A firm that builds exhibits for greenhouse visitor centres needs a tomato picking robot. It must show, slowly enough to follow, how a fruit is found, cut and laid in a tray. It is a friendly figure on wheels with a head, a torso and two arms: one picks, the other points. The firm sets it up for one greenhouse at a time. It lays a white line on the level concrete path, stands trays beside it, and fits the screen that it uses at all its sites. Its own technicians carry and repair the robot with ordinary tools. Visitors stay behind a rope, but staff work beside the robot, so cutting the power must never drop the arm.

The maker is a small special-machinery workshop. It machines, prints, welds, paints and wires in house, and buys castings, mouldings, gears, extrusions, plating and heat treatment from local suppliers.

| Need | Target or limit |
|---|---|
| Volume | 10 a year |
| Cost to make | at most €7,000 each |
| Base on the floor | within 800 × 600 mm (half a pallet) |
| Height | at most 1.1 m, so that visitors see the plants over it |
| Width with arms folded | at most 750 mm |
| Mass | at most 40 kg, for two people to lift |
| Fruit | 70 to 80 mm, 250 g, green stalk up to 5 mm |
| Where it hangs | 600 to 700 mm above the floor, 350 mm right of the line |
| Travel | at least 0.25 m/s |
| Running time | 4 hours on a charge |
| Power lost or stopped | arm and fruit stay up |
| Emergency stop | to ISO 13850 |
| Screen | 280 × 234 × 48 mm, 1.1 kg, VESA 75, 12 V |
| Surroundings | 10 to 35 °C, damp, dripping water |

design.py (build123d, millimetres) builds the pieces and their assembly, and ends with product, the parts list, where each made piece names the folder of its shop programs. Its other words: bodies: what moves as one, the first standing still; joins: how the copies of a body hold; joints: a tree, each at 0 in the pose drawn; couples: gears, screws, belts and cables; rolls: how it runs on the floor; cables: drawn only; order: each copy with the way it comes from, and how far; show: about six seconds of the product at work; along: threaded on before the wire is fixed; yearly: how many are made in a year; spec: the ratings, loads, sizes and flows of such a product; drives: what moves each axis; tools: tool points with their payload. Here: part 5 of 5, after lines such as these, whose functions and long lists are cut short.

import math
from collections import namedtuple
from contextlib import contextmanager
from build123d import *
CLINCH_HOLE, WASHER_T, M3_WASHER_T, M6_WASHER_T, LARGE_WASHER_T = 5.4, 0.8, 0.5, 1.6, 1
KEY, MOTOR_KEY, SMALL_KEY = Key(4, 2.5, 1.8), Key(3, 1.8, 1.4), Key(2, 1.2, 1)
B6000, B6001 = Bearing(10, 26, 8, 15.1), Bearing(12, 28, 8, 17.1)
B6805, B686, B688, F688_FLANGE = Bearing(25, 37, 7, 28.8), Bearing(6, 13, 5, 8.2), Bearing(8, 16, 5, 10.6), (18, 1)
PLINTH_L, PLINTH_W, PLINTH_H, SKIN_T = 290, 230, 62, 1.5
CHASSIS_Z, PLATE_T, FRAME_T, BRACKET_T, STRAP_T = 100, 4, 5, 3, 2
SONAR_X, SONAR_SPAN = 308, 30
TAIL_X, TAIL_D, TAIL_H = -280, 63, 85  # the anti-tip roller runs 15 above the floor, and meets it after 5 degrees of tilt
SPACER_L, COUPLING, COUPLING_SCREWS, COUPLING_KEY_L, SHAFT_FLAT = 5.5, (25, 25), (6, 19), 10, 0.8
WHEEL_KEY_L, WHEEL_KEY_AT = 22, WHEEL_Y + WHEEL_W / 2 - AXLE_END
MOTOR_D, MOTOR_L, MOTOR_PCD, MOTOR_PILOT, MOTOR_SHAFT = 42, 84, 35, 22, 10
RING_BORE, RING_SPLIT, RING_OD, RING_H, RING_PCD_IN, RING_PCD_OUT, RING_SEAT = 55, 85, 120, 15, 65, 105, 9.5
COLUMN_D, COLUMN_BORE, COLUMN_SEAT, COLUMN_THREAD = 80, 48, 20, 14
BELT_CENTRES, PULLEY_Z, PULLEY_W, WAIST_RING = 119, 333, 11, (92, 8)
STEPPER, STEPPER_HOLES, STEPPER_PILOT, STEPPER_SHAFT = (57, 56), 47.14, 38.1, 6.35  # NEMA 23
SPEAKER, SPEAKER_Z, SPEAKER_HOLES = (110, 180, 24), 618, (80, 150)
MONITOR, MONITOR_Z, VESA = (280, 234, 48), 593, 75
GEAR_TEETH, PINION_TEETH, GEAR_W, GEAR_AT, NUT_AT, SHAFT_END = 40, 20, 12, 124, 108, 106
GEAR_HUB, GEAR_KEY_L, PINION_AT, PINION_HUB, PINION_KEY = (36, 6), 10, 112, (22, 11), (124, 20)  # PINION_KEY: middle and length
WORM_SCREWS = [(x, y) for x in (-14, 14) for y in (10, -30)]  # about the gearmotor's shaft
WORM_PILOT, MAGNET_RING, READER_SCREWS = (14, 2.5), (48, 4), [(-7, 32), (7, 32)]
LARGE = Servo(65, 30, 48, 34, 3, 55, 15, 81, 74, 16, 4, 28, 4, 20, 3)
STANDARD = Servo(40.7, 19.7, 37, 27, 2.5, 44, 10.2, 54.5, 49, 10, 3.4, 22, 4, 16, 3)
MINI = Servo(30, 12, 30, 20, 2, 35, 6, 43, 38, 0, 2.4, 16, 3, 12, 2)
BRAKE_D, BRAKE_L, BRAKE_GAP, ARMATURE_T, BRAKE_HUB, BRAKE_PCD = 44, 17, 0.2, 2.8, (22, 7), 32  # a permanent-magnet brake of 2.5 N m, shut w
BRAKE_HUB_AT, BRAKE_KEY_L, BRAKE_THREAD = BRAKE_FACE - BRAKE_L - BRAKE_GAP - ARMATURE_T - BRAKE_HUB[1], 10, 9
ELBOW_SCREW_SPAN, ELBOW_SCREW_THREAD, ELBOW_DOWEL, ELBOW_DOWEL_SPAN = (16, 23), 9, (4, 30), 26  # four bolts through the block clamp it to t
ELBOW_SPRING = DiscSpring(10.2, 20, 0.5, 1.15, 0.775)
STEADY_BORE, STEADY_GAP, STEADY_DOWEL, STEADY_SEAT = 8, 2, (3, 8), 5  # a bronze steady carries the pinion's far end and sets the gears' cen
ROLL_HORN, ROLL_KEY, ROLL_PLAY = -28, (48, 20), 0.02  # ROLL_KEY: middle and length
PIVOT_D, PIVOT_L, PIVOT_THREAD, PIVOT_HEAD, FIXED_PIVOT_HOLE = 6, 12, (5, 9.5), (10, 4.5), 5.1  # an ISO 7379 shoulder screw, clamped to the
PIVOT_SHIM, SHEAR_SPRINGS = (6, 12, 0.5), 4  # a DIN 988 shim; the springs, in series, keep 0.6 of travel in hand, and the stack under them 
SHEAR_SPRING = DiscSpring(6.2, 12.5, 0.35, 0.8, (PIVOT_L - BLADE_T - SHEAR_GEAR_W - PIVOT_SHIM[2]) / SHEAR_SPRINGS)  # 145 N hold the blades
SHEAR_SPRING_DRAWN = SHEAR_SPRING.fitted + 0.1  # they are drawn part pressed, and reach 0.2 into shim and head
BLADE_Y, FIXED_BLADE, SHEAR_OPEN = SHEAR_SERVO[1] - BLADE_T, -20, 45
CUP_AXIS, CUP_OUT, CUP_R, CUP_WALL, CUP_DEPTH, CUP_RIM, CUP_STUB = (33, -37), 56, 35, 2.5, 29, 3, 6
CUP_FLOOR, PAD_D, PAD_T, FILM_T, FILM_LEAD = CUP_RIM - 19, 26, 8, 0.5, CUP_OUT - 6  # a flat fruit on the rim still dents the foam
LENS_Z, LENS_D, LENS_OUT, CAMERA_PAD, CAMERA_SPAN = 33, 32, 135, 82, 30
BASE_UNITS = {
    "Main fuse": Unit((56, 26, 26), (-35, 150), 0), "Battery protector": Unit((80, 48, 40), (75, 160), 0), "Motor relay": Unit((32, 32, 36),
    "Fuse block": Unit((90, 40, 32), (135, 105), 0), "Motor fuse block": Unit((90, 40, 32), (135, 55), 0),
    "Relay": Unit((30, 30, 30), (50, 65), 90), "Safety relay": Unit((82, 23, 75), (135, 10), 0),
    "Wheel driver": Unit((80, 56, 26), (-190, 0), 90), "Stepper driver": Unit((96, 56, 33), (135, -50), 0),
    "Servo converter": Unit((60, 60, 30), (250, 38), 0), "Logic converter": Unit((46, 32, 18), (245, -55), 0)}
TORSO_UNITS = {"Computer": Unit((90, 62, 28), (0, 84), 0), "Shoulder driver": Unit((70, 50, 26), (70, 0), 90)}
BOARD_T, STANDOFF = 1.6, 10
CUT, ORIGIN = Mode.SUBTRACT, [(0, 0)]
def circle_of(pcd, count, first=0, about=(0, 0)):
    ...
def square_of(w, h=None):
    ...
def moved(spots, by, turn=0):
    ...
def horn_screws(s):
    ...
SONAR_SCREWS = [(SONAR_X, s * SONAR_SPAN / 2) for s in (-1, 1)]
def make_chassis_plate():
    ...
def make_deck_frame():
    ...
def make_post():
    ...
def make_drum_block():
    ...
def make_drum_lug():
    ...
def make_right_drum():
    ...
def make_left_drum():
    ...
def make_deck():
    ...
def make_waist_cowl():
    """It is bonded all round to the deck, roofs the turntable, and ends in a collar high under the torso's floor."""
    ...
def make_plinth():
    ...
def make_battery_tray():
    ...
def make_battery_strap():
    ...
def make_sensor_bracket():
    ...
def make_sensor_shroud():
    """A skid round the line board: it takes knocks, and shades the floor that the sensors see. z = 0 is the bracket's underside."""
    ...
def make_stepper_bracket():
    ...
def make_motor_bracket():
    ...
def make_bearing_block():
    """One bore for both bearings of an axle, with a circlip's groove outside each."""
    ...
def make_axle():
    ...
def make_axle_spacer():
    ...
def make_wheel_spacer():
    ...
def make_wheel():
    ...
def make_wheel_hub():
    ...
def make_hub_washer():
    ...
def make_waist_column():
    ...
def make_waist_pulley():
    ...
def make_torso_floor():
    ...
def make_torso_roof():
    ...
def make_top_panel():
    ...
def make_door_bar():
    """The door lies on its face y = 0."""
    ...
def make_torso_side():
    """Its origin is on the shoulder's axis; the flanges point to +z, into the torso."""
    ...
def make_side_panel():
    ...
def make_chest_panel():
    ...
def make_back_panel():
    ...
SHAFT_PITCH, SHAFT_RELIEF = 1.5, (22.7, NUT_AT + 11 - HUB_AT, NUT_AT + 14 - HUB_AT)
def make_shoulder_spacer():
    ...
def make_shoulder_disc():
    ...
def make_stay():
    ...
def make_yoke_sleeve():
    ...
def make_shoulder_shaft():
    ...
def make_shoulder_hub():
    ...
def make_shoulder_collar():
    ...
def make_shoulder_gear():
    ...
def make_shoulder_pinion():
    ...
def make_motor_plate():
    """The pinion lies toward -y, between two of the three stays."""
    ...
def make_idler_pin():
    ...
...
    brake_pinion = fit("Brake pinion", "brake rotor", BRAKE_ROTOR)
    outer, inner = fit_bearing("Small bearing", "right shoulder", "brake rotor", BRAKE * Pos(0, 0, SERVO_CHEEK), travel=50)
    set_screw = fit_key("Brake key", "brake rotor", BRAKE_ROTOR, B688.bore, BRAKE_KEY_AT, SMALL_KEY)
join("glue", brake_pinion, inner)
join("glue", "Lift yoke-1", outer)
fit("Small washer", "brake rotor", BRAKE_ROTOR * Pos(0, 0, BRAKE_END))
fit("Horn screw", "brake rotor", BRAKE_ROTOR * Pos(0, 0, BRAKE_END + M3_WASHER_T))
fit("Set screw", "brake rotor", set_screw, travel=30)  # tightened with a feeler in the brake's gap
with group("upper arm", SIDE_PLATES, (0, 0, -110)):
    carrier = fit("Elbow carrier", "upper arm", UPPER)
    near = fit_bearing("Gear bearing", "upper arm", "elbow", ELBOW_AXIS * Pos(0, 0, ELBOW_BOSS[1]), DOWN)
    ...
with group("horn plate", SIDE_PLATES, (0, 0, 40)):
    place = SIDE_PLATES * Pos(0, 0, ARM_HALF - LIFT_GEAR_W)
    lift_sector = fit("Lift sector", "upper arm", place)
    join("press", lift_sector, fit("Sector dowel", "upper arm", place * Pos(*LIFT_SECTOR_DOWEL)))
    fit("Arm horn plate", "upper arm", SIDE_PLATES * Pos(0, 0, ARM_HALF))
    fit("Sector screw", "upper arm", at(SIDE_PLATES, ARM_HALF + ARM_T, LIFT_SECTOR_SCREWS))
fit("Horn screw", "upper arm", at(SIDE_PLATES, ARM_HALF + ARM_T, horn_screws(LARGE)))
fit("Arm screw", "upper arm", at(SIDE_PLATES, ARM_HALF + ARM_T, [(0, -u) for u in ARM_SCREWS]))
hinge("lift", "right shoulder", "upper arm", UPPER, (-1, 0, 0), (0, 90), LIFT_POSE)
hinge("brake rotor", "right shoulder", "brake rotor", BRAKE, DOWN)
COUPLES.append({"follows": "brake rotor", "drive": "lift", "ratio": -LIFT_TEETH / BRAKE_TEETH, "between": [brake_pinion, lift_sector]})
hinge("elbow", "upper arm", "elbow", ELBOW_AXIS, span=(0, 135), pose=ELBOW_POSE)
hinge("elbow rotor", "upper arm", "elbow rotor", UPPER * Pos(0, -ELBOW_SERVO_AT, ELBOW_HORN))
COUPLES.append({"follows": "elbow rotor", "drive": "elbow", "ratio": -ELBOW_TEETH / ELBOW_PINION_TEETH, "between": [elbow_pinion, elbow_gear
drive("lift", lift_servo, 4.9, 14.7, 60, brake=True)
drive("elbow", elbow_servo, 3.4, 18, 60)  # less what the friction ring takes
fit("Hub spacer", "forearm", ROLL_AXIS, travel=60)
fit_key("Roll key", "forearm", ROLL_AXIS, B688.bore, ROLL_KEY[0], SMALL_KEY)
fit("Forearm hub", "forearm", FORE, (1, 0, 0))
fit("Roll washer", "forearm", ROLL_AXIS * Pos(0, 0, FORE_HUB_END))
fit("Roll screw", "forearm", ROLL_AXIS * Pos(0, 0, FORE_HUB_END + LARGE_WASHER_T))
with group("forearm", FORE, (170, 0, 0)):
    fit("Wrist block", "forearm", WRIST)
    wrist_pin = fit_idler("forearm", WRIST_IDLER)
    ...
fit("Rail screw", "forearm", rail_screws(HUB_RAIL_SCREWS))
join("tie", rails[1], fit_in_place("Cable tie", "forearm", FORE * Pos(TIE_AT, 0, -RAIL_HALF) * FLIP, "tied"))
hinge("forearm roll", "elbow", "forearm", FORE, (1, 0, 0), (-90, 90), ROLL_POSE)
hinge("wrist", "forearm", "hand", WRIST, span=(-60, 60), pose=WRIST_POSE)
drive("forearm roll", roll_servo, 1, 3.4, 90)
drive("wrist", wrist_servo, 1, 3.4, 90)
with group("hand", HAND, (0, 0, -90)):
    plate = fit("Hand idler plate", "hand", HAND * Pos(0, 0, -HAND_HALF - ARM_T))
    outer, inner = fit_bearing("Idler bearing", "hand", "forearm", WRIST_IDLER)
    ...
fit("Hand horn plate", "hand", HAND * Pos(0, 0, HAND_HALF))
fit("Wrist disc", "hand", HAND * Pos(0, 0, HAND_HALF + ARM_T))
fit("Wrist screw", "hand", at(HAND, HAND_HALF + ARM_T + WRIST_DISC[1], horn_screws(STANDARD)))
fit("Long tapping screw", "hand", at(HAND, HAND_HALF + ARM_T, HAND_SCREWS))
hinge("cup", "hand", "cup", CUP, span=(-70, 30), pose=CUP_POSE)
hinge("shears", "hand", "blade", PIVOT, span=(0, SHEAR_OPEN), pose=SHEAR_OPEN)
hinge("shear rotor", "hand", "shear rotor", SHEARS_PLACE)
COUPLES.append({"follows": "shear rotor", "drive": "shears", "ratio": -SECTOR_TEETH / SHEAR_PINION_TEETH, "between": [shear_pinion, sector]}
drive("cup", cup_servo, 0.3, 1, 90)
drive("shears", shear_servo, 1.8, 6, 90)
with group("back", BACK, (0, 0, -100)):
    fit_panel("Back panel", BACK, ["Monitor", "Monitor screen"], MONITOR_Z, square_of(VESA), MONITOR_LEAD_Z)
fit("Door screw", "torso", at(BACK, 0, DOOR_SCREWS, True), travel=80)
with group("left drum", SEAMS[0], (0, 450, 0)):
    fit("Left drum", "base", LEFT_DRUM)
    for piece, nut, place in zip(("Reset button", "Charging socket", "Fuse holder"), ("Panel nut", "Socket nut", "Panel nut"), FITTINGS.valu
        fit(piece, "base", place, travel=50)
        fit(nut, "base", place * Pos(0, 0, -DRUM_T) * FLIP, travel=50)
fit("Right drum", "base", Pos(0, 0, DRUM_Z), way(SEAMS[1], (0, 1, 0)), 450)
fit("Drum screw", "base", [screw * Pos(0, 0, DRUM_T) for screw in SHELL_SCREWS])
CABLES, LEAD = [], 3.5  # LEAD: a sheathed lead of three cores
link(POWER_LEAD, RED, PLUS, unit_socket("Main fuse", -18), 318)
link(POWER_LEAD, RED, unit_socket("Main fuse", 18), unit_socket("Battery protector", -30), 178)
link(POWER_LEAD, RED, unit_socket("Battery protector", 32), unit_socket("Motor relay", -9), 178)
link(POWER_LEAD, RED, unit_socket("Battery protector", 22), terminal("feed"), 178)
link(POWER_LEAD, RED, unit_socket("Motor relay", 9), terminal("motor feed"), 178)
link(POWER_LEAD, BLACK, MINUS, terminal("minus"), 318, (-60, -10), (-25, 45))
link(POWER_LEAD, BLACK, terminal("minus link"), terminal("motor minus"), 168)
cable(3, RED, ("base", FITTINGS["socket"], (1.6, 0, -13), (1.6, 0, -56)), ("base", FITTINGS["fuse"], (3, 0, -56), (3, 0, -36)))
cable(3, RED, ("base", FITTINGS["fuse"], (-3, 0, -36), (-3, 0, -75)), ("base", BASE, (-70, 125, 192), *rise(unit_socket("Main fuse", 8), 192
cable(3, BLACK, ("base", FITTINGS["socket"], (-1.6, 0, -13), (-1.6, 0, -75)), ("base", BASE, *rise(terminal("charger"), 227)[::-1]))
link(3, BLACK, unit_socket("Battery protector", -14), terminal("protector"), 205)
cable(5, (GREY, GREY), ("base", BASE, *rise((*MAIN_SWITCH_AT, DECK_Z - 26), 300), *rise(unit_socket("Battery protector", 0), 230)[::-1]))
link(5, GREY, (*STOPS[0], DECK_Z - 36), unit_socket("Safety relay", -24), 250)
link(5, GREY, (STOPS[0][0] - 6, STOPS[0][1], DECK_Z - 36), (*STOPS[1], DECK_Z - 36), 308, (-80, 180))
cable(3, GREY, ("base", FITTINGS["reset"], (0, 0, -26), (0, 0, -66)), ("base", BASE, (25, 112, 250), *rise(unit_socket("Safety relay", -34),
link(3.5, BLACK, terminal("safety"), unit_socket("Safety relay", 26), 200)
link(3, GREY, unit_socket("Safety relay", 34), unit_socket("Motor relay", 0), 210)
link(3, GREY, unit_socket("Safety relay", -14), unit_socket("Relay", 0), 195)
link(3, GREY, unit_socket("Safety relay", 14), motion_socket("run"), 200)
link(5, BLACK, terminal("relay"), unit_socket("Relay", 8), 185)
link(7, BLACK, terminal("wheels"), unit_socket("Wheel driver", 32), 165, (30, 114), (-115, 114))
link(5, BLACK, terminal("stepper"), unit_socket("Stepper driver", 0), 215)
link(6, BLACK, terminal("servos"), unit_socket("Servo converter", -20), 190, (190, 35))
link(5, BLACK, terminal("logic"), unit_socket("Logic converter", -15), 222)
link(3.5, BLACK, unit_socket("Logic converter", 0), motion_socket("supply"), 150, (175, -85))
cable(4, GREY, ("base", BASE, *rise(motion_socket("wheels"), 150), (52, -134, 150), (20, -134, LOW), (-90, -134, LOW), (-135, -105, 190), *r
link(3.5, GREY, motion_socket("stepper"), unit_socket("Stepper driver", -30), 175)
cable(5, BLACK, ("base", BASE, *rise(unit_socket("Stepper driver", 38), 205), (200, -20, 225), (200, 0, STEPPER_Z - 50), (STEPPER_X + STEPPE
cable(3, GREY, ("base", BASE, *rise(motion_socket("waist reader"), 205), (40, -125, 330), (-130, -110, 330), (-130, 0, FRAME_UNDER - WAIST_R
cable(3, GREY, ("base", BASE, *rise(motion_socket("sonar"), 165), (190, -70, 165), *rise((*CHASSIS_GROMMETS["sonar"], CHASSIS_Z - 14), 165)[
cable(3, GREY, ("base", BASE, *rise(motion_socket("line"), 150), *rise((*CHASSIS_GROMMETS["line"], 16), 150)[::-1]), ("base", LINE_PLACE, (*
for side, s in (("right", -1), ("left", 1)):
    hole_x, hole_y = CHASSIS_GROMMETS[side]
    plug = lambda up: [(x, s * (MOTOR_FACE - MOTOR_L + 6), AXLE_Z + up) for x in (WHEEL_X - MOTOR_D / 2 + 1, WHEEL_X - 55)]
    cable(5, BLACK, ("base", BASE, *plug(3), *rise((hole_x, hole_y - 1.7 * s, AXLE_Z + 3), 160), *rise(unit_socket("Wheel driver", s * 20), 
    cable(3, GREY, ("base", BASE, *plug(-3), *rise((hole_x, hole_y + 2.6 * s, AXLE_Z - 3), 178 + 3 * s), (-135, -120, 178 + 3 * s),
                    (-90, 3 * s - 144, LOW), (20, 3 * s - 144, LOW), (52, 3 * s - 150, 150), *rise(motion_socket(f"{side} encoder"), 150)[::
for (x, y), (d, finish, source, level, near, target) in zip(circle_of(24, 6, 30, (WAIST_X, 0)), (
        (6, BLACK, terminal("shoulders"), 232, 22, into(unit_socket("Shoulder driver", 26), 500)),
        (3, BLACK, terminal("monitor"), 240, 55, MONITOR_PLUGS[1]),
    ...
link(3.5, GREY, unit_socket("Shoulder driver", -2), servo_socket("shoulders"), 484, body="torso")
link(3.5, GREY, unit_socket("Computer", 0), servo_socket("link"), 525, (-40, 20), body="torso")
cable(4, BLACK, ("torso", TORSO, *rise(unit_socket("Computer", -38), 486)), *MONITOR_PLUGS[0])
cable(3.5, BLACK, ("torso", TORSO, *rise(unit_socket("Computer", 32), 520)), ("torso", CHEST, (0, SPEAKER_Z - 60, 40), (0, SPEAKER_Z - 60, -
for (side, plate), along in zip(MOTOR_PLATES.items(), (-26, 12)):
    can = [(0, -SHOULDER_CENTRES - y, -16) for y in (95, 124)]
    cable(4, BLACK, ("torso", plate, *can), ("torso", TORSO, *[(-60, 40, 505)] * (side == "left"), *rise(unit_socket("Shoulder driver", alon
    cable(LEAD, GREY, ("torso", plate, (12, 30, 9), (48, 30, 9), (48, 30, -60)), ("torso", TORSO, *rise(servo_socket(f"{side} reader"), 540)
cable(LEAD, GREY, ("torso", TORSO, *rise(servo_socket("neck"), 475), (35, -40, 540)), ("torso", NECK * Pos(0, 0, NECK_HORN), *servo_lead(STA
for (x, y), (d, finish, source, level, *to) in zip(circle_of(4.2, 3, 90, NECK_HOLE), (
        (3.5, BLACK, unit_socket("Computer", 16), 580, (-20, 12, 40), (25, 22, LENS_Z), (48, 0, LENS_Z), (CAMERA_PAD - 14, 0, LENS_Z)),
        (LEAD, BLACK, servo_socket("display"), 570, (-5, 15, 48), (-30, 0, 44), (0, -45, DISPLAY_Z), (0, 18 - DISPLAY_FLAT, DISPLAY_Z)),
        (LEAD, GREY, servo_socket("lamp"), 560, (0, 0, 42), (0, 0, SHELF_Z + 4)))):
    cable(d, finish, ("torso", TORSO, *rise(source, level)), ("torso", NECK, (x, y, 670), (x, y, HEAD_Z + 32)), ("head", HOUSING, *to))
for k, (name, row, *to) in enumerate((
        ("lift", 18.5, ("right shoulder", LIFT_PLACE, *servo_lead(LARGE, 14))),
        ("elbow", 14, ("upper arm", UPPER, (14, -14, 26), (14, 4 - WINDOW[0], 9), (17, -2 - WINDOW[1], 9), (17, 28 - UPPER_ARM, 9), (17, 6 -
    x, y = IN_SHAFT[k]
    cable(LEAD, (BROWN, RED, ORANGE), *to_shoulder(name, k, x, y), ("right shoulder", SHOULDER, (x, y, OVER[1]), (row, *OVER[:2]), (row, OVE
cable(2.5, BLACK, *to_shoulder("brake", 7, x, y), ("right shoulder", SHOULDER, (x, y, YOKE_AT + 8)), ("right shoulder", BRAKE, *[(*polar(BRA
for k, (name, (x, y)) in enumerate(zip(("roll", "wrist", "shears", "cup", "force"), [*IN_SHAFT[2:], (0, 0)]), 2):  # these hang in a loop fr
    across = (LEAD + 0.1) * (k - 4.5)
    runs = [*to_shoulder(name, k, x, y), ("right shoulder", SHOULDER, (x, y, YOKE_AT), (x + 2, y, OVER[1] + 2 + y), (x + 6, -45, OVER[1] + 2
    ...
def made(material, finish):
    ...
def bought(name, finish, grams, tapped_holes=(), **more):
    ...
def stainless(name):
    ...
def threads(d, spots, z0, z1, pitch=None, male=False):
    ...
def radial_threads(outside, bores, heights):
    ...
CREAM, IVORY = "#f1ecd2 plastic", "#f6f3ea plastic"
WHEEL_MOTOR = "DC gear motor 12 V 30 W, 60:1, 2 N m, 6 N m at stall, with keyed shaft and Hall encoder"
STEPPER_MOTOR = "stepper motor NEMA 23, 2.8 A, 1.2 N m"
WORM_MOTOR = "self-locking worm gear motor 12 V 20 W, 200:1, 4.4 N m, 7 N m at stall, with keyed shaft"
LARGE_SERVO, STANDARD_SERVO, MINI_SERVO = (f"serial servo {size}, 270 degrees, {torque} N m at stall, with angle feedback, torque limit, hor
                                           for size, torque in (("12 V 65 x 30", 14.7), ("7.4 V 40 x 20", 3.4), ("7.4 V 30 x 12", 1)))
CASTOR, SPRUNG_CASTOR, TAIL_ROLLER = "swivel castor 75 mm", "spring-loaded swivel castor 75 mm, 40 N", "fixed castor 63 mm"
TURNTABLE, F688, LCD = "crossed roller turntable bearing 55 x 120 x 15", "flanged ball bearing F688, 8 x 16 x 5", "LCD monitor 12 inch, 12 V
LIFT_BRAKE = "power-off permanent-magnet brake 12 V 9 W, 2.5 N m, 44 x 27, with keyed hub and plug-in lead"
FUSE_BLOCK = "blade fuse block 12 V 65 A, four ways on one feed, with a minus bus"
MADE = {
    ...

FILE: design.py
    "Battery strap": made("aluminium 5052-H32", "aluminium"),
    "Sensor bracket": made("aluminium 5052-H32", "aluminium"),
    "Sensor shroud": made("PA12", "black plastic"),
    "Stepper bracket": made("aluminium 5052-H32", "aluminium"),
    "Motor bracket": made("mild steel S235", "zinc steel"),
    "Bearing block": made("aluminium 6061-T6", "aluminium"),
    "Axle": made("stainless steel 303", "stainless steel"),
    "Axle spacer": made("aluminium 6061-T6", "aluminium"),
    "Wheel spacer": made("aluminium 6061-T6", "aluminium"),
    "Wheel": made("ABS", "white plastic"),
    "Wheel hub": made("aluminium 6061-T6", "aluminium"),
    "Hub washer": made("aluminium 6061-T6", "dark grey paint"),
    "Waist column": made("aluminium 6061-T6", "aluminium"),
    "Waist pulley": made("PA12", "white plastic"),
    "Torso floor": made("aluminium 5052-H32", "white paint"),
    "Torso roof": made("aluminium 5052-H32", "white paint"),
    "Top panel": made("aluminium 5052-H32", "white paint"),
    "Torso side": made("aluminium 5052-H32", "aluminium"),
    "Side panel": made("aluminium 5052-H32", "white paint"),
    "Chest panel": made("aluminium 5052-H32", "white paint"),
    "Back panel": made("aluminium 5052-H32", "white paint"),
    "Door bar": made("aluminium 6061-T6", "aluminium"),
    "Shoulder disc": made("ABS", CREAM),
    "Shoulder shaft": made("aluminium 7075-T6", "aluminium"),
    "Shoulder hub": made("ABS", CREAM),
    "Shoulder collar": made("acrylic", "clear"),
    "Shoulder spacer": made("aluminium 6061-T6", "aluminium"),
    "Yoke sleeve": made("stainless steel 303", "stainless steel"),
    "Shoulder gear": made("aluminium 7075-T6", "aluminium"),
    "Shoulder pinion": made("alloy steel 42CrMo4", "blackened steel"),
    "Motor plate": made("aluminium 5052-H32", "aluminium"),
    "Stay": made("aluminium 6061-T6", "aluminium"),
    "Idler pin": made("aluminium 7075-T6", "aluminium"),
    "Lift yoke": made("PA12", IVORY),
    "Brake pinion": made("alloy steel 42CrMo4", "blackened steel"),
    "Lift sector": made("aluminium 7075-T6", "aluminium"),
    "Arm horn plate": made("aluminium 5052-H32", "#f6f3ea paint"),
    "Arm idler plate": made("aluminium 5052-H32", "#f6f3ea paint"),
    "Arm window": made("acrylic", "clear"),
    "Elbow carrier": made("PA12", IVORY),
    "Elbow gear": made("aluminium 7075-T6", "aluminium"),
    "Elbow pinion": made("alloy steel 42CrMo4", "blackened steel"),
    "Pinion steady": made("phosphor bronze", "bronze"),
    "Elbow block": made("PA12", IVORY),
    "Roll shaft": made("alloy steel 42CrMo4", "blackened steel"),
    "Roll spacer": made("aluminium 6061-T6", "aluminium"),
    "Hub spacer": made("aluminium 6061-T6", "aluminium"),
    "Forearm hub": made("aluminium 6061-T6", "#f6f3ea paint"),
    "Forearm rail": made("ABS", "white plastic"),
    "Wrist block": made("PA12", IVORY),
    "Hand horn plate": made("PET", "clear"),
    "Hand idler plate": made("PET", "clear"),
    "Wrist disc": made("aluminium 5052-H32", "aluminium"),
    "Shear deck": made("PA12", CREAM),
    "Gear cover": made("PA12", CREAM),
    "Shear pinion": made("aluminium 7075-T6", "aluminium"),
    "Shear sector": made("aluminium 7075-T6", "aluminium"),
    "Fixed blade": made("stainless steel 420", "stainless steel"),
    "Moving blade": made("stainless steel 420", "stainless steel"),
    "Cup": made("PA12", CREAM),
    "Cup pad": made("foam", "#f1ecd2 rubber"),
    "Left yoke": made("PA12", IVORY),
    "Left arm plate": made("acrylic", "clear"),
    "Wand clamp": made("PA12", "dark grey plastic"),
    "Wand tube": made("acrylic", "clear"),
    "Wand rod": made("ABS", "#1f6fd0 plastic"),
    "Wand nose": made("ABS", IVORY),
    "Wand plug": made("ABS", IVORY),
    "Neck": made("PA12", IVORY),
    "Neck spindle": made("aluminium 6061-T6", "aluminium"),
    "Head disc": made("acrylic", "white plastic"),
    "Head housing": made("PA12", "#b4b8c2 paint"),
    "Dome": made("resin", "clear"),
    "Motion board": made("FR4", "green plastic"),
    "Servo board": made("FR4", "green plastic"),
    "Line board": made("FR4", "green plastic"),
}
BOUGHT = {
    "Chassis screw": stainless("ISO4762 M5x16"),
    "Pulley screw": stainless("ISO4762 M5x30"),
    "Column screw": stainless("ISO4762 M5x30"),
    "Hub screw": stainless("ISO7380 M5x12"),
    "Wheel screw": stainless("ISO10642 M4x16"),
    "Stepper screw": stainless("ISO4762 M5x16"),
    "Sector screw": stainless("ISO7380 M4x10"),
    "Elbow bolt": stainless("ISO4762 M4x40"),
    "Wrist screw": stainless("ISO4762 M3x10"),
    "Frame screw": stainless("ISO10642 M5x16"),
    "Motor screw": stainless("ISO4762 M4x8"),
    "Unit screw": stainless("ISO4762 M4x6"),
    "Bracket screw": stainless("ISO4762 M4x10"),
    "Disc screw": stainless("ISO4762 M4x30"),
    "Stay screw": stainless("ISO4762 M4x35"),
    "Yoke screw": stainless("ISO4762 M4x45"),
    "Neck screw": stainless("ISO4762 M4x14"),
    "Clamp screw": stainless("ISO4762 M4x40"),
    "Pivot screw": bought("shoulder screw ISO 7379 6 x 12, M5", "stainless steel", 6, threads(PIVOT_THREAD[0], ORIGIN, 0, -PIVOT_THREAD[1], male=True), material="stainless steel 304"),
    "Drum screw": stainless("ISO7380 M4x10"),
    "Door screw": stainless("ISO7380 M4x10"),
    "Plinth screw": stainless("ISO7380 M4x12"),
    "Deck screw": stainless("ISO7380 M3x10"),
    "Sunk screw": stainless("ISO10642 M4x10"),
    "Set screw": stainless("ISO4026 M4x6"),
    "Pinion set screw": stainless("ISO4026 M5x6"),
    "Elbow screw": stainless("ISO7380 M6x10"),
    "Board screw": stainless("ISO4762 M3x6"),
    "Horn screw": stainless("ISO4762 M3x8"),
    "Housing screw": stainless("ISO4762 M3x10"),
    "Reader screw": stainless("ISO4762 M3x12"),
    "Roll screw": stainless("ISO4762 M4x8"),
    "Rail screw": stainless("ISO7380 M3x10"),
    "Spindle screw": stainless("ISO4762 M3x12"),
    "Pinion screw": stainless("ISO7380 M3x14"),
    "Shear pinion screw": stainless("ISO7380 M3x12"),
    "Camera screw": stainless("ISO4762 M2.5x8"),
    "Mini screw": stainless("ISO4762 M2x6"),
    "Dome screw": stainless("TAPPING 2.2x13"),
    "Tapping screw": stainless("TAPPING 2.9x9.5"),
    "Long tapping screw": stainless("TAPPING 2.9x13"),
    "Arm screw": stainless("TAPPING 3.5x13"),
    "Castor nut": stainless("ISO7040 M5"),
    "Stepper nut": stainless("ISO7040 M5"),
    "Pivot nut": stainless("ISO7040 M5"),
    "Lock nut": stainless("ISO10511 M4"),

    "Shaft nut": bought("self-locking slotted nut GUK M25 x 1.5", "zinc steel", 40, threads(B6805.bore, ORIGIN, 0, GEAR_AT - GEAR_HUB[1] - NUT_AT, SHAFT_PITCH), material="steel"),
    "Socket nut": stainless("ISO4035 M8x1"),
    "Clinch nut": {"bought": "CLINCH M4"},
    "Elbow washer": stainless("ISO7089 M6"),
    "Pivot washer": bought("shim ring DIN 988 6 x 12 x 0.5", "stainless steel", 0.3, material="stainless spring steel 301"),
    "Small washer": stainless("ISO7089 M3"),
    "Blade dowel": stainless("ISO2338 4x10"),
    "Sector dowel": stainless("ISO2338 4x10"),
    "Elbow dowel": stainless("ISO2338 4x30"),
    "Steady dowel": stainless("ISO2338 3x8"),
    "Washer": stainless("ISO7089 M4"),
    "Roll washer": bought("large washer ISO 7093 M4", "stainless steel", 0.8, material="stainless steel 304"),
    "Large washer": bought("large washer ISO 7093 M4", "stainless steel", 0.8, material="stainless steel 304"),
    "Shear spring": bought("disc spring DIN 2093 C 12.5", "stainless steel", 0.25, material="stainless spring steel 301", flexible=True),
    "Elbow spring": bought("disc spring DIN 2093 C 20", "stainless steel", 0.9, material="stainless spring steel 301", flexible=True),
    "Friction ring": bought("ring of woven brake lining 44 x 36 x 2", "dark grey plastic", 2),
    "Wheel bearing outer": {"bought": "BEARING 6001"},
    "Wheel bearing inner": {"bought": "BEARING 6001"},
    "Shoulder bearing outer": {"bought": "BEARING 6805"},
    "Shoulder bearing inner": {"bought": "BEARING 6805"},
    "Elbow bearing outer": {"bought": "BEARING 6000"},
    "Elbow bearing inner": {"bought": "BEARING 6000"},
    "Gear bearing outer": {"bought": "BEARING 6000"},
    "Gear bearing inner": {"bought": "BEARING 6000"},
    "Neck bearing outer": {"bought": "BEARING 6805"},
    "Neck bearing inner": {"bought": "BEARING 6805"},
    "Small bearing outer": {"bought": "BEARING 688"},
    "Small bearing inner": {"bought": "BEARING 688"},
    "Brake bearing outer": {"bought": "BEARING 686"},
    "Brake bearing inner": {"bought": "BEARING 686"},
    "Idler bearing outer": bought(F688, "steel", 2.5),
    "Idler bearing inner": bought(F688, "steel", 1.5),
    "Standoff": bought("hexagon standoff M3 x 10, male and female", "brass", 2, threads(3, ORIGIN, 0, -4, male=True) + threads(3, ORIGIN, STANDOFF, STANDOFF - 7), material="brass C360"),
    "Wheel key": bought("parallel key DIN 6885 A 4 x 4 x 22", "steel", 2, material="steel"),
    "Circlip": bought("internal circlip DIN 472 28 x 1.2", "blackened steel", 0.9, material="spring steel"),
    "Gear key": bought("parallel key DIN 6885 A 4 x 4 x 10", "steel", 1, material="steel"),
    "Coupling key": bought("parallel key DIN 6885 A 4 x 4 x 10", "steel", 1, material="steel"),
    "Motor key": bought("parallel key DIN 6885 A 3 x 3 x 10", "steel", 0.7, material="steel"),
    "Pinion key": bought("parallel key DIN 6885 A 3 x 3 x 20", "steel", 1.4, material="steel"),
    "Roll key": bought("parallel key DIN 6885 A 2 x 2 x 20", "steel", 0.6, material="steel"),
    "Brake key": bought("parallel key DIN 6885 A 2 x 2 x 10", "steel", 0.3, material="steel"),
    "Grommet": bought("split grommet for a 25 mm hole in 1.5 mm", "black rubber", 2, material="rubber"),
    "Chassis grommet": bought("split grommet for a 25 mm hole in 4 mm", "black rubber", 3, material="rubber"),
    "Wheel motor": bought(WHEEL_MOTOR, "steel", 490, threads(4, circle_of(MOTOR_PCD, 4, 45), 0, -8)),
    "Wheel motor shaft": bought(WHEEL_MOTOR, "steel", 10),
    "Coupling": bought("jaw coupling 25 x 25, keyed bores 10 and 12", "aluminium", 26, radial_threads(COUPLING[0], (MOTOR_SHAFT + 2 * MOTOR_KEY.proud, B6001.bore + 2 * KEY.proud), COUPLING_SCREWS)),
    "Tyre": bought("solid tyre 125 x 28 for a 110 rim", "#dcdcde rubber", 88, material="rubber"),
    "Castor plate": bought(CASTOR, "zinc steel", 130),
    "Castor fork": bought(CASTOR, "zinc steel", 110),
    "Castor wheel": bought(CASTOR, "grey rubber", 110),
    "Sprung castor plate": bought(SPRUNG_CASTOR, "zinc steel", 130),
    "Sprung castor fork": bought(SPRUNG_CASTOR, "zinc steel", 110),
    "Sprung castor wheel": bought(SPRUNG_CASTOR, "grey rubber", 110),
    "Tail fork": bought(TAIL_ROLLER, "zinc steel", 130),
    "Tail wheel": bought(TAIL_ROLLER, "grey rubber", 75),
    "Foam strip": bought("self-adhesive foam tape 30 x 6", "black rubber", 3, material="foam"),
    "Cable tie": bought("cable tie 2.5 x 100", "white plastic", 0.3, material="PA6"),
    "Battery": bought("lithium iron phosphate battery 12.8 V 20 Ah, 181 x 77 x 167, with cell protection, 30 A and peaks of 60 A", "black plastic", 2700),
    "Pole boot": bought("insulating boot for a battery terminal", "black rubber", 3, material="rubber"),
    "Wheel driver": bought("dual H-bridge motor driver 12 V 2 x 12 A", "aluminium", 110),
    "Stepper driver": bought("stepper driver 9 to 42 V 4 A", "black paint", 190),
    "Fuse block": bought(FUSE_BLOCK, "grey plastic", 110),
    "Motor fuse block": bought(FUSE_BLOCK, "grey plastic", 110),
    "Main fuse": bought("covered MIDI fuse holder with a 60 A fuse", "black plastic", 50),
    "Battery protector": bought("battery protector 12 V 65 A, low-voltage cut-off, with a ground pin and two pins for a remote switch", "blue plastic", 200),
    "Relay": bought("power relay 12 V 40 A", "black plastic", 35),
    "Motor relay": bought("power relay 12 V 70 A", "black plastic", 50),
    "Safety relay": bought("emergency stop relay 12 V, two channels, monitored reset, three instant contacts", "yellow plastic", 170),
    "Servo converter": bought("DC converter 12 V to 7.4 V 10 A", "aluminium", 150),
    "Logic converter": bought("DC converter 12 V to 5 V 5 A", "black plastic", 45),
    "Computer": bought("single-board vision computer 5 V 8 W in a heat-sink case", "black paint", 150),
    "Shoulder driver": bought("dual H-bridge motor driver 12 V 2 x 7 A", "aluminium", 80),
    "Sonar": bought("ultrasonic range sensor 5 V", "black plastic", 15, threads(3, moved(SONAR_SCREWS, (-SONAR_X, 0)), 0, -6)),
    "Stop button": bought("latching emergency stop button 22 mm, two normally closed contacts, 12 V 5 A", "red plastic", 45, threads(22, ORIGIN, 0, -36, 1, True)),
    "Stop button nut": bought("panel nut M22 x 1", "black plastic", 3, threads(22, ORIGIN, 0, 5, 1)),
    "Reset button": bought("push button 16 mm, normally open, 12 V 1 A", "blue plastic", 15, threads(16, ORIGIN, 0, -26, 1, True)),
    "Charging socket": {"bought": "JACK 5.5x2.1"},
    "Fuse holder": bought("panel fuse holder with a 5 A fuse", "black plastic", 18, threads(16, ORIGIN, 0, -36, 1, True)),
    "Main switch": bought("rotary switch 16 mm, 12 V 3 A", "black plastic", 30, threads(16, ORIGIN, 0, -26, 1, True)),
    "Panel nut": bought("panel nut M16 x 1", "brass", 3, threads(16, ORIGIN, 0, 3, 1)),
    "Turntable outer": bought(TURNTABLE, "steel", 620),
    "Turntable inner": bought(TURNTABLE, "steel", 370, threads(5, circle_of(RING_PCD_IN, 8), 0, RING_H)),
    "Stepper": bought(STEPPER_MOTOR, "black paint", 690),
    "Stepper shaft": bought(STEPPER_MOTOR, "steel", 8),
    "Stepper pulley": bought("toothed pulley HTD 5M, 16 teeth, bore 6.35", "aluminium", 18, radial_threads(18, [STEPPER_SHAFT], [-4.5])),
    "Buffer": bought("rubber buffer 15 x 8 with an M4 x 5 stud", "black rubber", 5, threads(4, ORIGIN, 0, FRAME_T, male=True)),
    "Belt": bought("toothed belt HTD 500-5M-9", "black rubber", 16, material="rubber"),
    "Waist reader": bought("absolute magnetic encoder read head 5 V, for a 92 ring", "black plastic", 8),
    "Worm motor": bought(WORM_MOTOR, "steel", 350, threads(4, WORM_SCREWS, 0, -8)),
    "Worm motor shaft": bought(WORM_MOTOR, "steel", 15),
    "Magnet ring": bought("magnet ring 48 x 36 x 4 for an absolute encoder", "dark grey plastic", 13),
    "Waist magnet ring": bought("magnet ring 92 x 80 x 8 for an absolute encoder", "dark grey plastic", 48),
    "Angle reader": bought("absolute magnetic encoder read head 5 V", "black plastic", 6, threads(3, READER_SCREWS, 0, 7)),
    "Large servo": bought(LARGE_SERVO, "black plastic", 168),
    "Large servo horn": bought(LARGE_SERVO, "aluminium", 9, threads(LARGE.thread, horn_screws(LARGE), 0, -LARGE.horn_t)),
    "Brake": bought(LIFT_BRAKE, "zinc steel", 160, threads(4, BRAKE_SCREWS, 0, -6)),
    "Brake armature": bought(LIFT_BRAKE, "zinc steel", 45, radial_threads(BRAKE_HUB[0], [B688.bore + 2 * SMALL_KEY.proud], [BRAKE_HUB[1] / 2])),
    "Standard servo": bought(STANDARD_SERVO, "black plastic", 56),
    "Standard servo horn": bought(STANDARD_SERVO, "aluminium", 5, threads(STANDARD.thread, horn_screws(STANDARD), 0, -STANDARD.horn_t)),
    "Mini servo": bought(MINI_SERVO, "black plastic", 22),
    "Mini servo horn": bought(MINI_SERVO, "aluminium", 3, threads(MINI.thread, horn_screws(MINI), 0, -MINI.horn_t)),
    "Speaker": bought("flat active loudspeaker 5 V 3 W", "black plastic", 320, threads(4, square_of(*SPEAKER_HOLES), 0, 8)),
    "Monitor": bought(LCD, "#e9e7dc plastic", 850, threads(4, square_of(VESA), 0, 8)),
    "Monitor screen": bought(LCD, "black plastic", 250),
    "Camera": bought("USB board camera 38 x 38 with varifocal lens, 5 V 1 W", "black plastic", 70, threads(2.5, square_of(CAMERA_SPAN), 0, -6)),
    "Display": bought("red LED panel voltmeter, three wires, 5 to 30 V", "#2a0a10 plastic", 18),
    "Lamp": bought("RGB LED lamp module 5 V 2 W", "dark grey plastic", 45),
    "Force sensor": bought("film force sensor 18 mm, 0.2 to 20 N", "black plastic", 1),
}


def placed(piece, shape):
    return [place * shape for place in PLACES[piece]]


if __name__ == "__main__":
    assembly = Compound(children=[
        *placed("Chassis plate", make_chassis_plate()),  # Chassis plate
        *placed("Deck frame", make_deck_frame()),  # Deck frame
        *placed("Post", make_post()),  # Post
        *placed("Drum block", make_drum_block()),  # Drum block
        *placed("Drum lug", make_drum_lug()),  # Drum lug
        *placed("Right drum", make_right_drum()),  # Right drum
        *placed("Left drum", make_left_drum()),  # Left drum
        *placed("Deck", make_deck()),  # Deck
        *placed("Waist cowl", make_waist_cowl()),  # Waist cowl
        *placed("Plinth", make_plinth()),  # Plinth
        *placed("Battery tray", make_battery_tray()),  # Battery tray
        *placed("Battery strap", make_battery_strap()),  # Battery strap
        *placed("Sensor bracket", make_sensor_bracket()),  # Sensor bracket
        *placed("Sensor shroud", make_sensor_shroud()),  # Sensor shroud
        *placed("Stepper bracket", make_stepper_bracket()),  # Stepper bracket
        *placed("Motor bracket", make_motor_bracket()),  # Motor bracket
        *placed("Bearing block", make_bearing_block()),  # Bearing block
        *placed("Axle", make_axle()),  # Axle
        *placed("Axle spacer", make_axle_spacer()),  # Axle spacer
        *placed("Wheel spacer", make_wheel_spacer()),  # Wheel spacer
        *placed("Wheel", make_wheel()),  # Wheel
        *placed("Wheel hub", make_wheel_hub()),  # Wheel hub
        *placed("Hub washer", make_hub_washer()),  # Hub washer
        *placed("Waist column", make_waist_column()),  # Waist column
        *placed("Waist pulley", make_waist_pulley()),  # Waist pulley
        *placed("Torso floor", make_torso_floor()),  # Torso floor
        *placed("Torso roof", make_torso_roof()),  # Torso roof
        *placed("Top panel", make_top_panel()),  # Top panel
        *placed("Torso side", make_torso_side()),  # Torso side
        *placed("Side panel", make_side_panel()),  # Side panel
        *placed("Chest panel", make_chest_panel()),  # Chest panel
        *placed("Back panel", make_back_panel()),  # Back panel
        *placed("Door bar", make_door_bar()),  # Door bar
        *placed("Shoulder disc", make_shoulder_disc()),  # Shoulder disc
        *placed("Shoulder shaft", make_shoulder_shaft()),  # Shoulder shaft
        *placed("Shoulder hub", make_shoulder_hub()),  # Shoulder hub
        *placed("Shoulder collar", make_shoulder_collar()),  # Shoulder collar
        *placed("Shoulder spacer", make_shoulder_spacer()),  # Shoulder spacer
        *placed("Yoke sleeve", make_yoke_sleeve()),  # Yoke sleeve
        *placed("Shoulder gear", make_shoulder_gear()),  # Shoulder gear
        *placed("Shoulder pinion", make_shoulder_pinion()),  # Shoulder pinion
        *placed("Motor plate", make_motor_plate()),  # Motor plate
        *placed("Stay", make_stay()),  # Stay
        *placed("Idler pin", make_idler_pin()),  # Idler pin
        *placed("Lift yoke", make_lift_yoke()),  # Lift yoke
        *placed("Brake pinion", make_brake_pinion()),  # Brake pinion
        *placed("Lift sector", make_lift_sector()),  # Lift sector
        *placed("Arm horn plate", make_arm_horn_plate()),  # Arm horn plate
        *placed("Arm idler plate", make_arm_idler_plate()),  # Arm idler plate
        *placed("Arm window", make_arm_window()),  # Arm window
        *placed("Elbow carrier", make_elbow_carrier()),  # Elbow carrier
        *placed("Elbow gear", make_elbow_gear()),  # Elbow gear
        *placed("Friction ring", make_friction_ring()),  # Friction ring
        *placed("Elbow pinion", make_elbow_pinion()),  # Elbow pinion
        *placed("Pinion steady", make_pinion_steady()),  # Pinion steady
        *placed("Elbow block", make_elbow_block()),  # Elbow block
        *placed("Roll shaft", make_roll_shaft()),  # Roll shaft
        *placed("Roll spacer", make_roll_spacer()),  # Roll spacer
        *placed("Hub spacer", make_hub_spacer()),  # Hub spacer
        *placed("Forearm hub", make_forearm_hub()),  # Forearm hub
        *placed("Forearm rail", make_forearm_rail()),  # Forearm rail
        *placed("Wrist block", make_wrist_block()),  # Wrist block
        *placed("Hand horn plate", make_hand_horn_plate()),  # Hand horn plate
        *placed("Hand idler plate", make_hand_idler_plate()),  # Hand idler plate
        *placed("Wrist disc", make_wrist_disc()),  # Wrist disc
        *placed("Shear deck", make_shear_deck()),  # Shear deck
        *placed("Gear cover", make_gear_cover()),  # Gear cover
        *placed("Shear pinion", make_shear_pinion()),  # Shear pinion
        *placed("Shear sector", make_shear_sector()),  # Shear sector
        *placed("Fixed blade", make_fixed_blade()),  # Fixed blade
        *placed("Moving blade", make_moving_blade()),  # Moving blade
        *placed("Cup", make_cup()),  # Cup
        *placed("Cup pad", make_cup_pad()),  # Cup pad
        *placed("Left yoke", make_left_yoke()),  # Left yoke
        *placed("Left arm plate", make_left_arm_plate()),  # Left arm plate
        *placed("Wand clamp", make_wand_clamp()),  # Wand clamp
        *placed("Wand tube", make_wand_tube()),  # Wand tube
        *placed("Wand rod", make_wand_rod()),  # Wand rod
        *placed("Wand nose", make_wand_nose()),  # Wand nose
        *placed("Wand plug", make_wand_plug()),  # Wand plug
        *placed("Neck", make_neck()),  # Neck
        *placed("Neck spindle", make_neck_spindle()),  # Neck spindle
        *placed("Head disc", make_head_disc()),  # Head disc
        *placed("Head housing", make_head_housing()),  # Head housing
        *placed("Dome", make_dome()),  # Dome
        *placed("Motion board", make_motion_board()),  # Motion board
        *placed("Servo board", make_servo_board()),  # Servo board
        *placed("Line board", make_line_board()),  # Line board
        *placed("Chassis screw", make_cap(5, 16)),  # Chassis screw
        *placed("Pulley screw", make_cap(5, 30)),  # Pulley screw
        *placed("Column screw", make_cap(5, 30)),  # Column screw
        *placed("Hub screw", make_button(5, 12)),  # Hub screw
        *placed("Wheel screw", make_sunk(4, 16)),  # Wheel screw
        *placed("Stepper screw", make_cap(5, 16)),  # Stepper screw
        *placed("Sector screw", make_button(4, 10)),  # Sector screw
        *placed("Elbow bolt", make_cap(4, 40)),  # Elbow bolt
        *placed("Wrist screw", make_cap(3, 10)),  # Wrist screw
        *placed("Frame screw", make_sunk(5, 16)),  # Frame screw
        *placed("Motor screw", make_cap(4, 8)),  # Motor screw
        *placed("Unit screw", make_cap(4, 6)),  # Unit screw
        *placed("Bracket screw", make_cap(4, 10)),  # Bracket screw
        *placed("Disc screw", make_cap(4, 30)),  # Disc screw
        *placed("Stay screw", make_cap(4, 35)),  # Stay screw
        *placed("Yoke screw", make_cap(4, 45)),  # Yoke screw
        *placed("Neck screw", make_cap(4, 14)),  # Neck screw
        *placed("Clamp screw", make_cap(4, 40)),  # Clamp screw
        *placed("Pivot screw", make_shoulder_screw()),  # Pivot screw
        *placed("Drum screw", make_button(4, 10)),  # Drum screw
        *placed("Door screw", make_button(4, 10)),  # Door screw
        *placed("Plinth screw", make_button(4, 12)),  # Plinth screw
        *placed("Deck screw", make_button(3, 10)),  # Deck screw
        *placed("Sunk screw", make_sunk(4, 10)),  # Sunk screw
        *placed("Set screw", make_set_screw(4, 6)),  # Set screw
        *placed("Pinion set screw", make_set_screw(5, 6)),  # Pinion set screw
        *placed("Elbow screw", make_button(6, 10)),  # Elbow screw
        *placed("Board screw", make_cap(3, 6)),  # Board screw
        *placed("Horn screw", make_cap(3, 8)),  # Horn screw
        *placed("Housing screw", make_cap(3, 10)),  # Housing screw
        *placed("Reader screw", make_cap(3, 12)),  # Reader screw
        *placed("Roll screw", make_cap(4, 8)),  # Roll screw
        *placed("Rail screw", make_button(3, 10)),  # Rail screw
        *placed("Spindle screw", make_cap(3, 12)),  # Spindle screw
        *placed("Pinion screw", make_button(3, 14)),  # Pinion screw
        *placed("Shear pinion screw", make_button(3, 12)),  # Shear pinion screw
        *placed("Camera screw", make_cap(2.5, 8)),  # Camera screw
        *placed("Mini screw", make_cap(2, 6)),  # Mini screw
        *placed("Dome screw", make_tapping(2.2, 13)),  # Dome screw
        *placed("Tapping screw", make_tapping(2.9, 9.5)),  # Tapping screw
        *placed("Long tapping screw", make_tapping(2.9, 13)),  # Long tapping screw
        *placed("Arm screw", make_tapping(3.5, 13)),  # Arm screw
        *placed("Castor nut", make_nut(5, 8, 4.7, 6.2)),  # Castor nut
        *placed("Stepper nut", make_nut(5, 8, 4.7, 6.2)),  # Stepper nut
        *placed("Pivot nut", make_nut(5, 8, 4.7, 6.2)),  # Pivot nut
        *placed("Lock nut", make_nut(4, 7, 3.2, 5)),  # Lock nut
        *placed("Shaft nut", make_shaft_nut()),  # Shaft nut
        *placed("Socket nut", make_nut(8, 13, 4)),  # Socket nut
        *placed("Clinch nut", make_clinch_nut()),  # Clinch nut
        *placed("Elbow washer", make_ring(6.4, 12, M6_WASHER_T)),  # Elbow washer
        *placed("Pivot washer", make_ring(*PIVOT_SHIM)),  # Pivot washer
        *placed("Small washer", make_ring(3.2, 7, M3_WASHER_T)),  # Small washer
        *placed("Blade dowel", make_dowel(4, 10)),  # Blade dowel
        *placed("Sector dowel", make_dowel(4, 10)),  # Sector dowel
        *placed("Elbow dowel", make_dowel(*ELBOW_DOWEL)),  # Elbow dowel
        *placed("Steady dowel", make_dowel(*STEADY_DOWEL)),  # Steady dowel
        *placed("Washer", make_ring(4.3, 9, WASHER_T)),  # Washer
        *placed("Roll washer", make_ring(4.3, 12, LARGE_WASHER_T)),  # Roll washer
        *placed("Large washer", make_ring(4.3, 12, LARGE_WASHER_T)),  # Large washer
        *placed("Shear spring", make_disc_spring(SHEAR_SPRING, SHEAR_SPRING_DRAWN)),  # Shear spring
        *placed("Elbow spring", make_disc_spring(ELBOW_SPRING, ELBOW_SPRING.free)),  # Elbow spring
        *placed("Wheel bearing outer", make_outer_ring(B6001)),  # Wheel bearing outer
        *placed("Wheel bearing inner", make_inner_ring(B6001)),  # Wheel bearing inner
        *placed("Shoulder bearing outer", make_outer_ring(B6805)),  # Shoulder bearing outer
        *placed("Shoulder bearing inner", make_inner_ring(B6805)),  # Shoulder bearing inner
        *placed("Elbow bearing outer", make_outer_ring(B6000)),  # Elbow bearing outer
        *placed("Elbow bearing inner", make_inner_ring(B6000)),  # Elbow bearing inner
        *placed("Gear bearing outer", make_outer_ring(B6000)),  # Gear bearing outer
        *placed("Gear bearing inner", make_inner_ring(B6000)),  # Gear bearing inner
        *placed("Neck bearing outer", make_outer_ring(B6805)),  # Neck bearing outer
        *placed("Neck bearing inner", make_inner_ring(B6805)),  # Neck bearing inner
        *placed("Small bearing outer", make_outer_ring(B688)),  # Small bearing outer
        *placed("Small bearing inner", make_inner_ring(B688)),  # Small bearing inner
        *placed("Brake bearing outer", make_outer_ring(B686)),  # Brake bearing outer
        *placed("Brake bearing inner", make_inner_ring(B686)),  # Brake bearing inner
        *placed("Idler bearing outer", make_flanged_ring(B688)),  # Idler bearing outer
        *placed("Idler bearing inner", make_inner_ring(B688)),  # Idler bearing inner
        *placed("Standoff", make_standoff()),  # Standoff
        *placed("Wheel key", make_key(WHEEL_KEY_L)),  # Wheel key
        *placed("Circlip", make_circlip()),  # Circlip
        *placed("Gear key", make_key(GEAR_KEY_L)),  # Gear key
        *placed("Coupling key", make_key(COUPLING_KEY_L)),  # Coupling key
        *placed("Motor key", make_key(COUPLING_KEY_L, MOTOR_KEY)),  # Motor key
        *placed("Pinion key", make_key(PINION_KEY[1], MOTOR_KEY)),  # Pinion key
        *placed("Roll key", make_key(ROLL_KEY[1], SMALL_KEY)),  # Roll key
        *placed("Brake key", make_key(BRAKE_KEY_L, SMALL_KEY)),  # Brake key
        *placed("Grommet", make_grommet(SKIN_T)),  # Grommet
        *placed("Chassis grommet", make_grommet(PLATE_T)),  # Chassis grommet
        *placed("Wheel motor", make_wheel_motor()),  # Wheel motor
        *placed("Wheel motor shaft", make_wheel_motor_shaft()),  # Wheel motor shaft
        *placed("Coupling", make_coupling()),  # Coupling
        *placed("Tyre", make_tyre()),  # Tyre
        *placed("Castor plate", make_castor_plate()),  # Castor plate
        *placed("Castor fork", make_castor_fork()),  # Castor fork
        *placed("Castor wheel", make_castor_wheel()),  # Castor wheel
        *placed("Sprung castor plate", make_castor_plate()),  # Sprung castor plate
        *placed("Sprung castor fork", make_castor_fork()),  # Sprung castor fork
        *placed("Sprung castor wheel", make_castor_wheel()),  # Sprung castor wheel
        *placed("Tail fork", make_tail_fork()),  # Tail fork
        *placed("Tail wheel", make_castor_wheel(TAIL_D)),  # Tail wheel
        *placed("Foam strip", make_foam_strip()),  # Foam strip
        *placed("Cable tie", make_cable_tie()),  # Cable tie
        *placed("Battery", make_battery()),  # Battery
        *placed("Pole boot", make_pole_boot()),  # Pole boot
        *placed("Wheel driver", make_unit(BASE_UNITS["Wheel driver"])),  # Wheel driver
        *placed("Stepper driver", make_unit(BASE_UNITS["Stepper driver"])),  # Stepper driver
        *placed("Fuse block", make_unit(BASE_UNITS["Fuse block"])),  # Fuse block
        *placed("Motor fuse block", make_unit(BASE_UNITS["Motor fuse block"])),  # Motor fuse block
        *placed("Main fuse", make_unit(BASE_UNITS["Main fuse"])),  # Main fuse
        *placed("Battery protector", make_unit(BASE_UNITS["Battery protector"])),  # Battery protector
        *placed("Relay", make_unit(BASE_UNITS["Relay"])),  # Relay
        *placed("Motor relay", make_unit(BASE_UNITS["Motor relay"])),  # Motor relay
        *placed("Safety relay", make_unit(BASE_UNITS["Safety relay"])),  # Safety relay
        *placed("Servo converter", make_unit(BASE_UNITS["Servo converter"])),  # Servo converter
        *placed("Logic converter", make_unit(BASE_UNITS["Logic converter"])),  # Logic converter
        *placed("Computer", make_unit(TORSO_UNITS["Computer"])),  # Computer
        *placed("Shoulder driver", make_unit(TORSO_UNITS["Shoulder driver"])),  # Shoulder driver
        *placed("Sonar", make_sonar()),  # Sonar
        *placed("Stop button", make_panel_fitting(22, 36, [(29, 0, 5), (20, 5, 14), (38, 14, 26)])),  # Stop button
        *placed("Stop button nut", make_nut(22, 27, 5)),  # Stop button nut
        *placed("Reset button", make_panel_fitting(16, 26, [(20, 0, 3), (13, 3, 6)])),  # Reset button
        *placed("Charging socket", make_charging_socket()),  # Charging socket
        *placed("Fuse holder", make_panel_fitting(16, 36, [(20, 0, 3), (15, 3, 12)])),  # Fuse holder
        *placed("Main switch", make_main_switch()),  # Main switch
        *placed("Panel nut", make_nut(16, 19, 3)),  # Panel nut
        *placed("Turntable outer", make_turntable_outer()),  # Turntable outer
        *placed("Turntable inner", make_turntable_inner()),  # Turntable inner
        *placed("Stepper", make_stepper()),  # Stepper
        *placed("Stepper shaft", make_stepper_shaft()),  # Stepper shaft
        *placed("Stepper pulley", make_stepper_pulley()),  # Stepper pulley
        *placed("Buffer", make_buffer()),  # Buffer
        *placed("Belt", make_belt()),  # Belt
        *placed("Waist reader", make_waist_reader()),  # Waist reader
        *placed("Worm motor", make_worm_motor()),  # Worm motor
        *placed("Worm motor shaft", make_worm_motor_shaft()),  # Worm motor shaft
        *placed("Magnet ring", make_ring(GEAR_HUB[0] + 0.1, *MAGNET_RING)),  # Magnet ring

        *placed("Waist magnet ring", make_ring(COLUMN_D + 0.1, *WAIST_RING)),  # Waist magnet ring
        *placed("Angle reader", make_angle_reader()),  # Angle reader
        *placed("Large servo", make_servo(LARGE)),  # Large servo
        *placed("Large servo horn", make_horn(LARGE)),  # Large servo horn
        *placed("Brake", make_brake()),  # Brake
        *placed("Brake armature", make_brake_armature()),  # Brake armature
        *placed("Standard servo", make_servo(STANDARD)),  # Standard servo
        *placed("Standard servo horn", make_horn(STANDARD)),  # Standard servo horn
        *placed("Mini servo", make_servo(MINI)),  # Mini servo
        *placed("Mini servo horn", make_horn(MINI)),  # Mini servo horn
        *placed("Speaker", make_speaker()),  # Speaker
        *placed("Monitor", make_monitor()),  # Monitor
        *placed("Monitor screen", make_monitor_screen()),  # Monitor screen
        *placed("Camera", make_camera()),  # Camera
        *placed("Display", make_display()),  # Display
        *placed("Lamp", make_lamp()),  # Lamp
        *placed("Force sensor", make_disc(18, FILM_T)),  # Force sensor
    ])

product = {
    "name": "Tomato picking robot",
    "yearly": 10,
    "pieces": {**{name: {"folder": name.lower().replace(" ", "_"), **piece} for name, piece in MADE.items()}, **BOUGHT},
    "bodies": BODIES,
    "joins": JOINS,
    "joints": JOINTS,
    "couples": COUPLES,
    "drives": DRIVES,
    "tools": [{"on": "Cup-1", "at": point(CUP, CUP_OUT, CUP_RIM, 0), "payload_kg": 0.25}],
    "rolls": {"along": [1, 0, 0], "wheels": [["right wheel", "Tyre-1"], ["left wheel", "Tyre-2"], ["right castor", "Castor wheel-1"], ["left castor", "Sprung castor wheel-1"]]},
    "cables": CABLES,
    "order": STEPS[0],
    "show": [
        {"move": {"roll": 300, "neck": 40}, "seconds": 1.2},  # it follows the line and looks for fruit
        {"move": {"waist": -30, "neck": -10, "right shoulder": 65, "lift": 10, "elbow": -60, "wrist": -12, "forearm roll": -10}, "seconds": 1.5},  # it reaches under a tomato
        {"move": {"cup": 12, "right shoulder": 69}, "seconds": 0.5},  # the cup takes its weight
        {"move": {"shears": -SHEAR_OPEN}, "seconds": 0.5},  # the shears cut the stalk
        {"move": {"waist": 65, "neck": 25, "right shoulder": 30, "lift": 35, "elbow": -45, "wrist": 5, "forearm roll": 30, "left shoulder": 100, "shears": 0}, "seconds": 2},  # it swings to the tray
        {"move": {"cup": -70, "wrist": -20}, "seconds": 0.8},  # and tips the fruit out
        {"move": dict.fromkeys(("waist", "neck", "right shoulder", "lift", "elbow", "forearm roll", "wrist", "cup", "left shoulder"), 0), "seconds": 1.5},
    ],
    "spec": {"grams": 28000,
             "volts": 12, "watts": 42, "run_hours": 4,  # the mean draw: 23 W for computer, monitor, head and boards, 17 W for the drives, 2 W for the brake
             "mates": [["Back panel-1", "VESA 75"], ["Stepper bracket-1", "NEMA 23"]]},
}
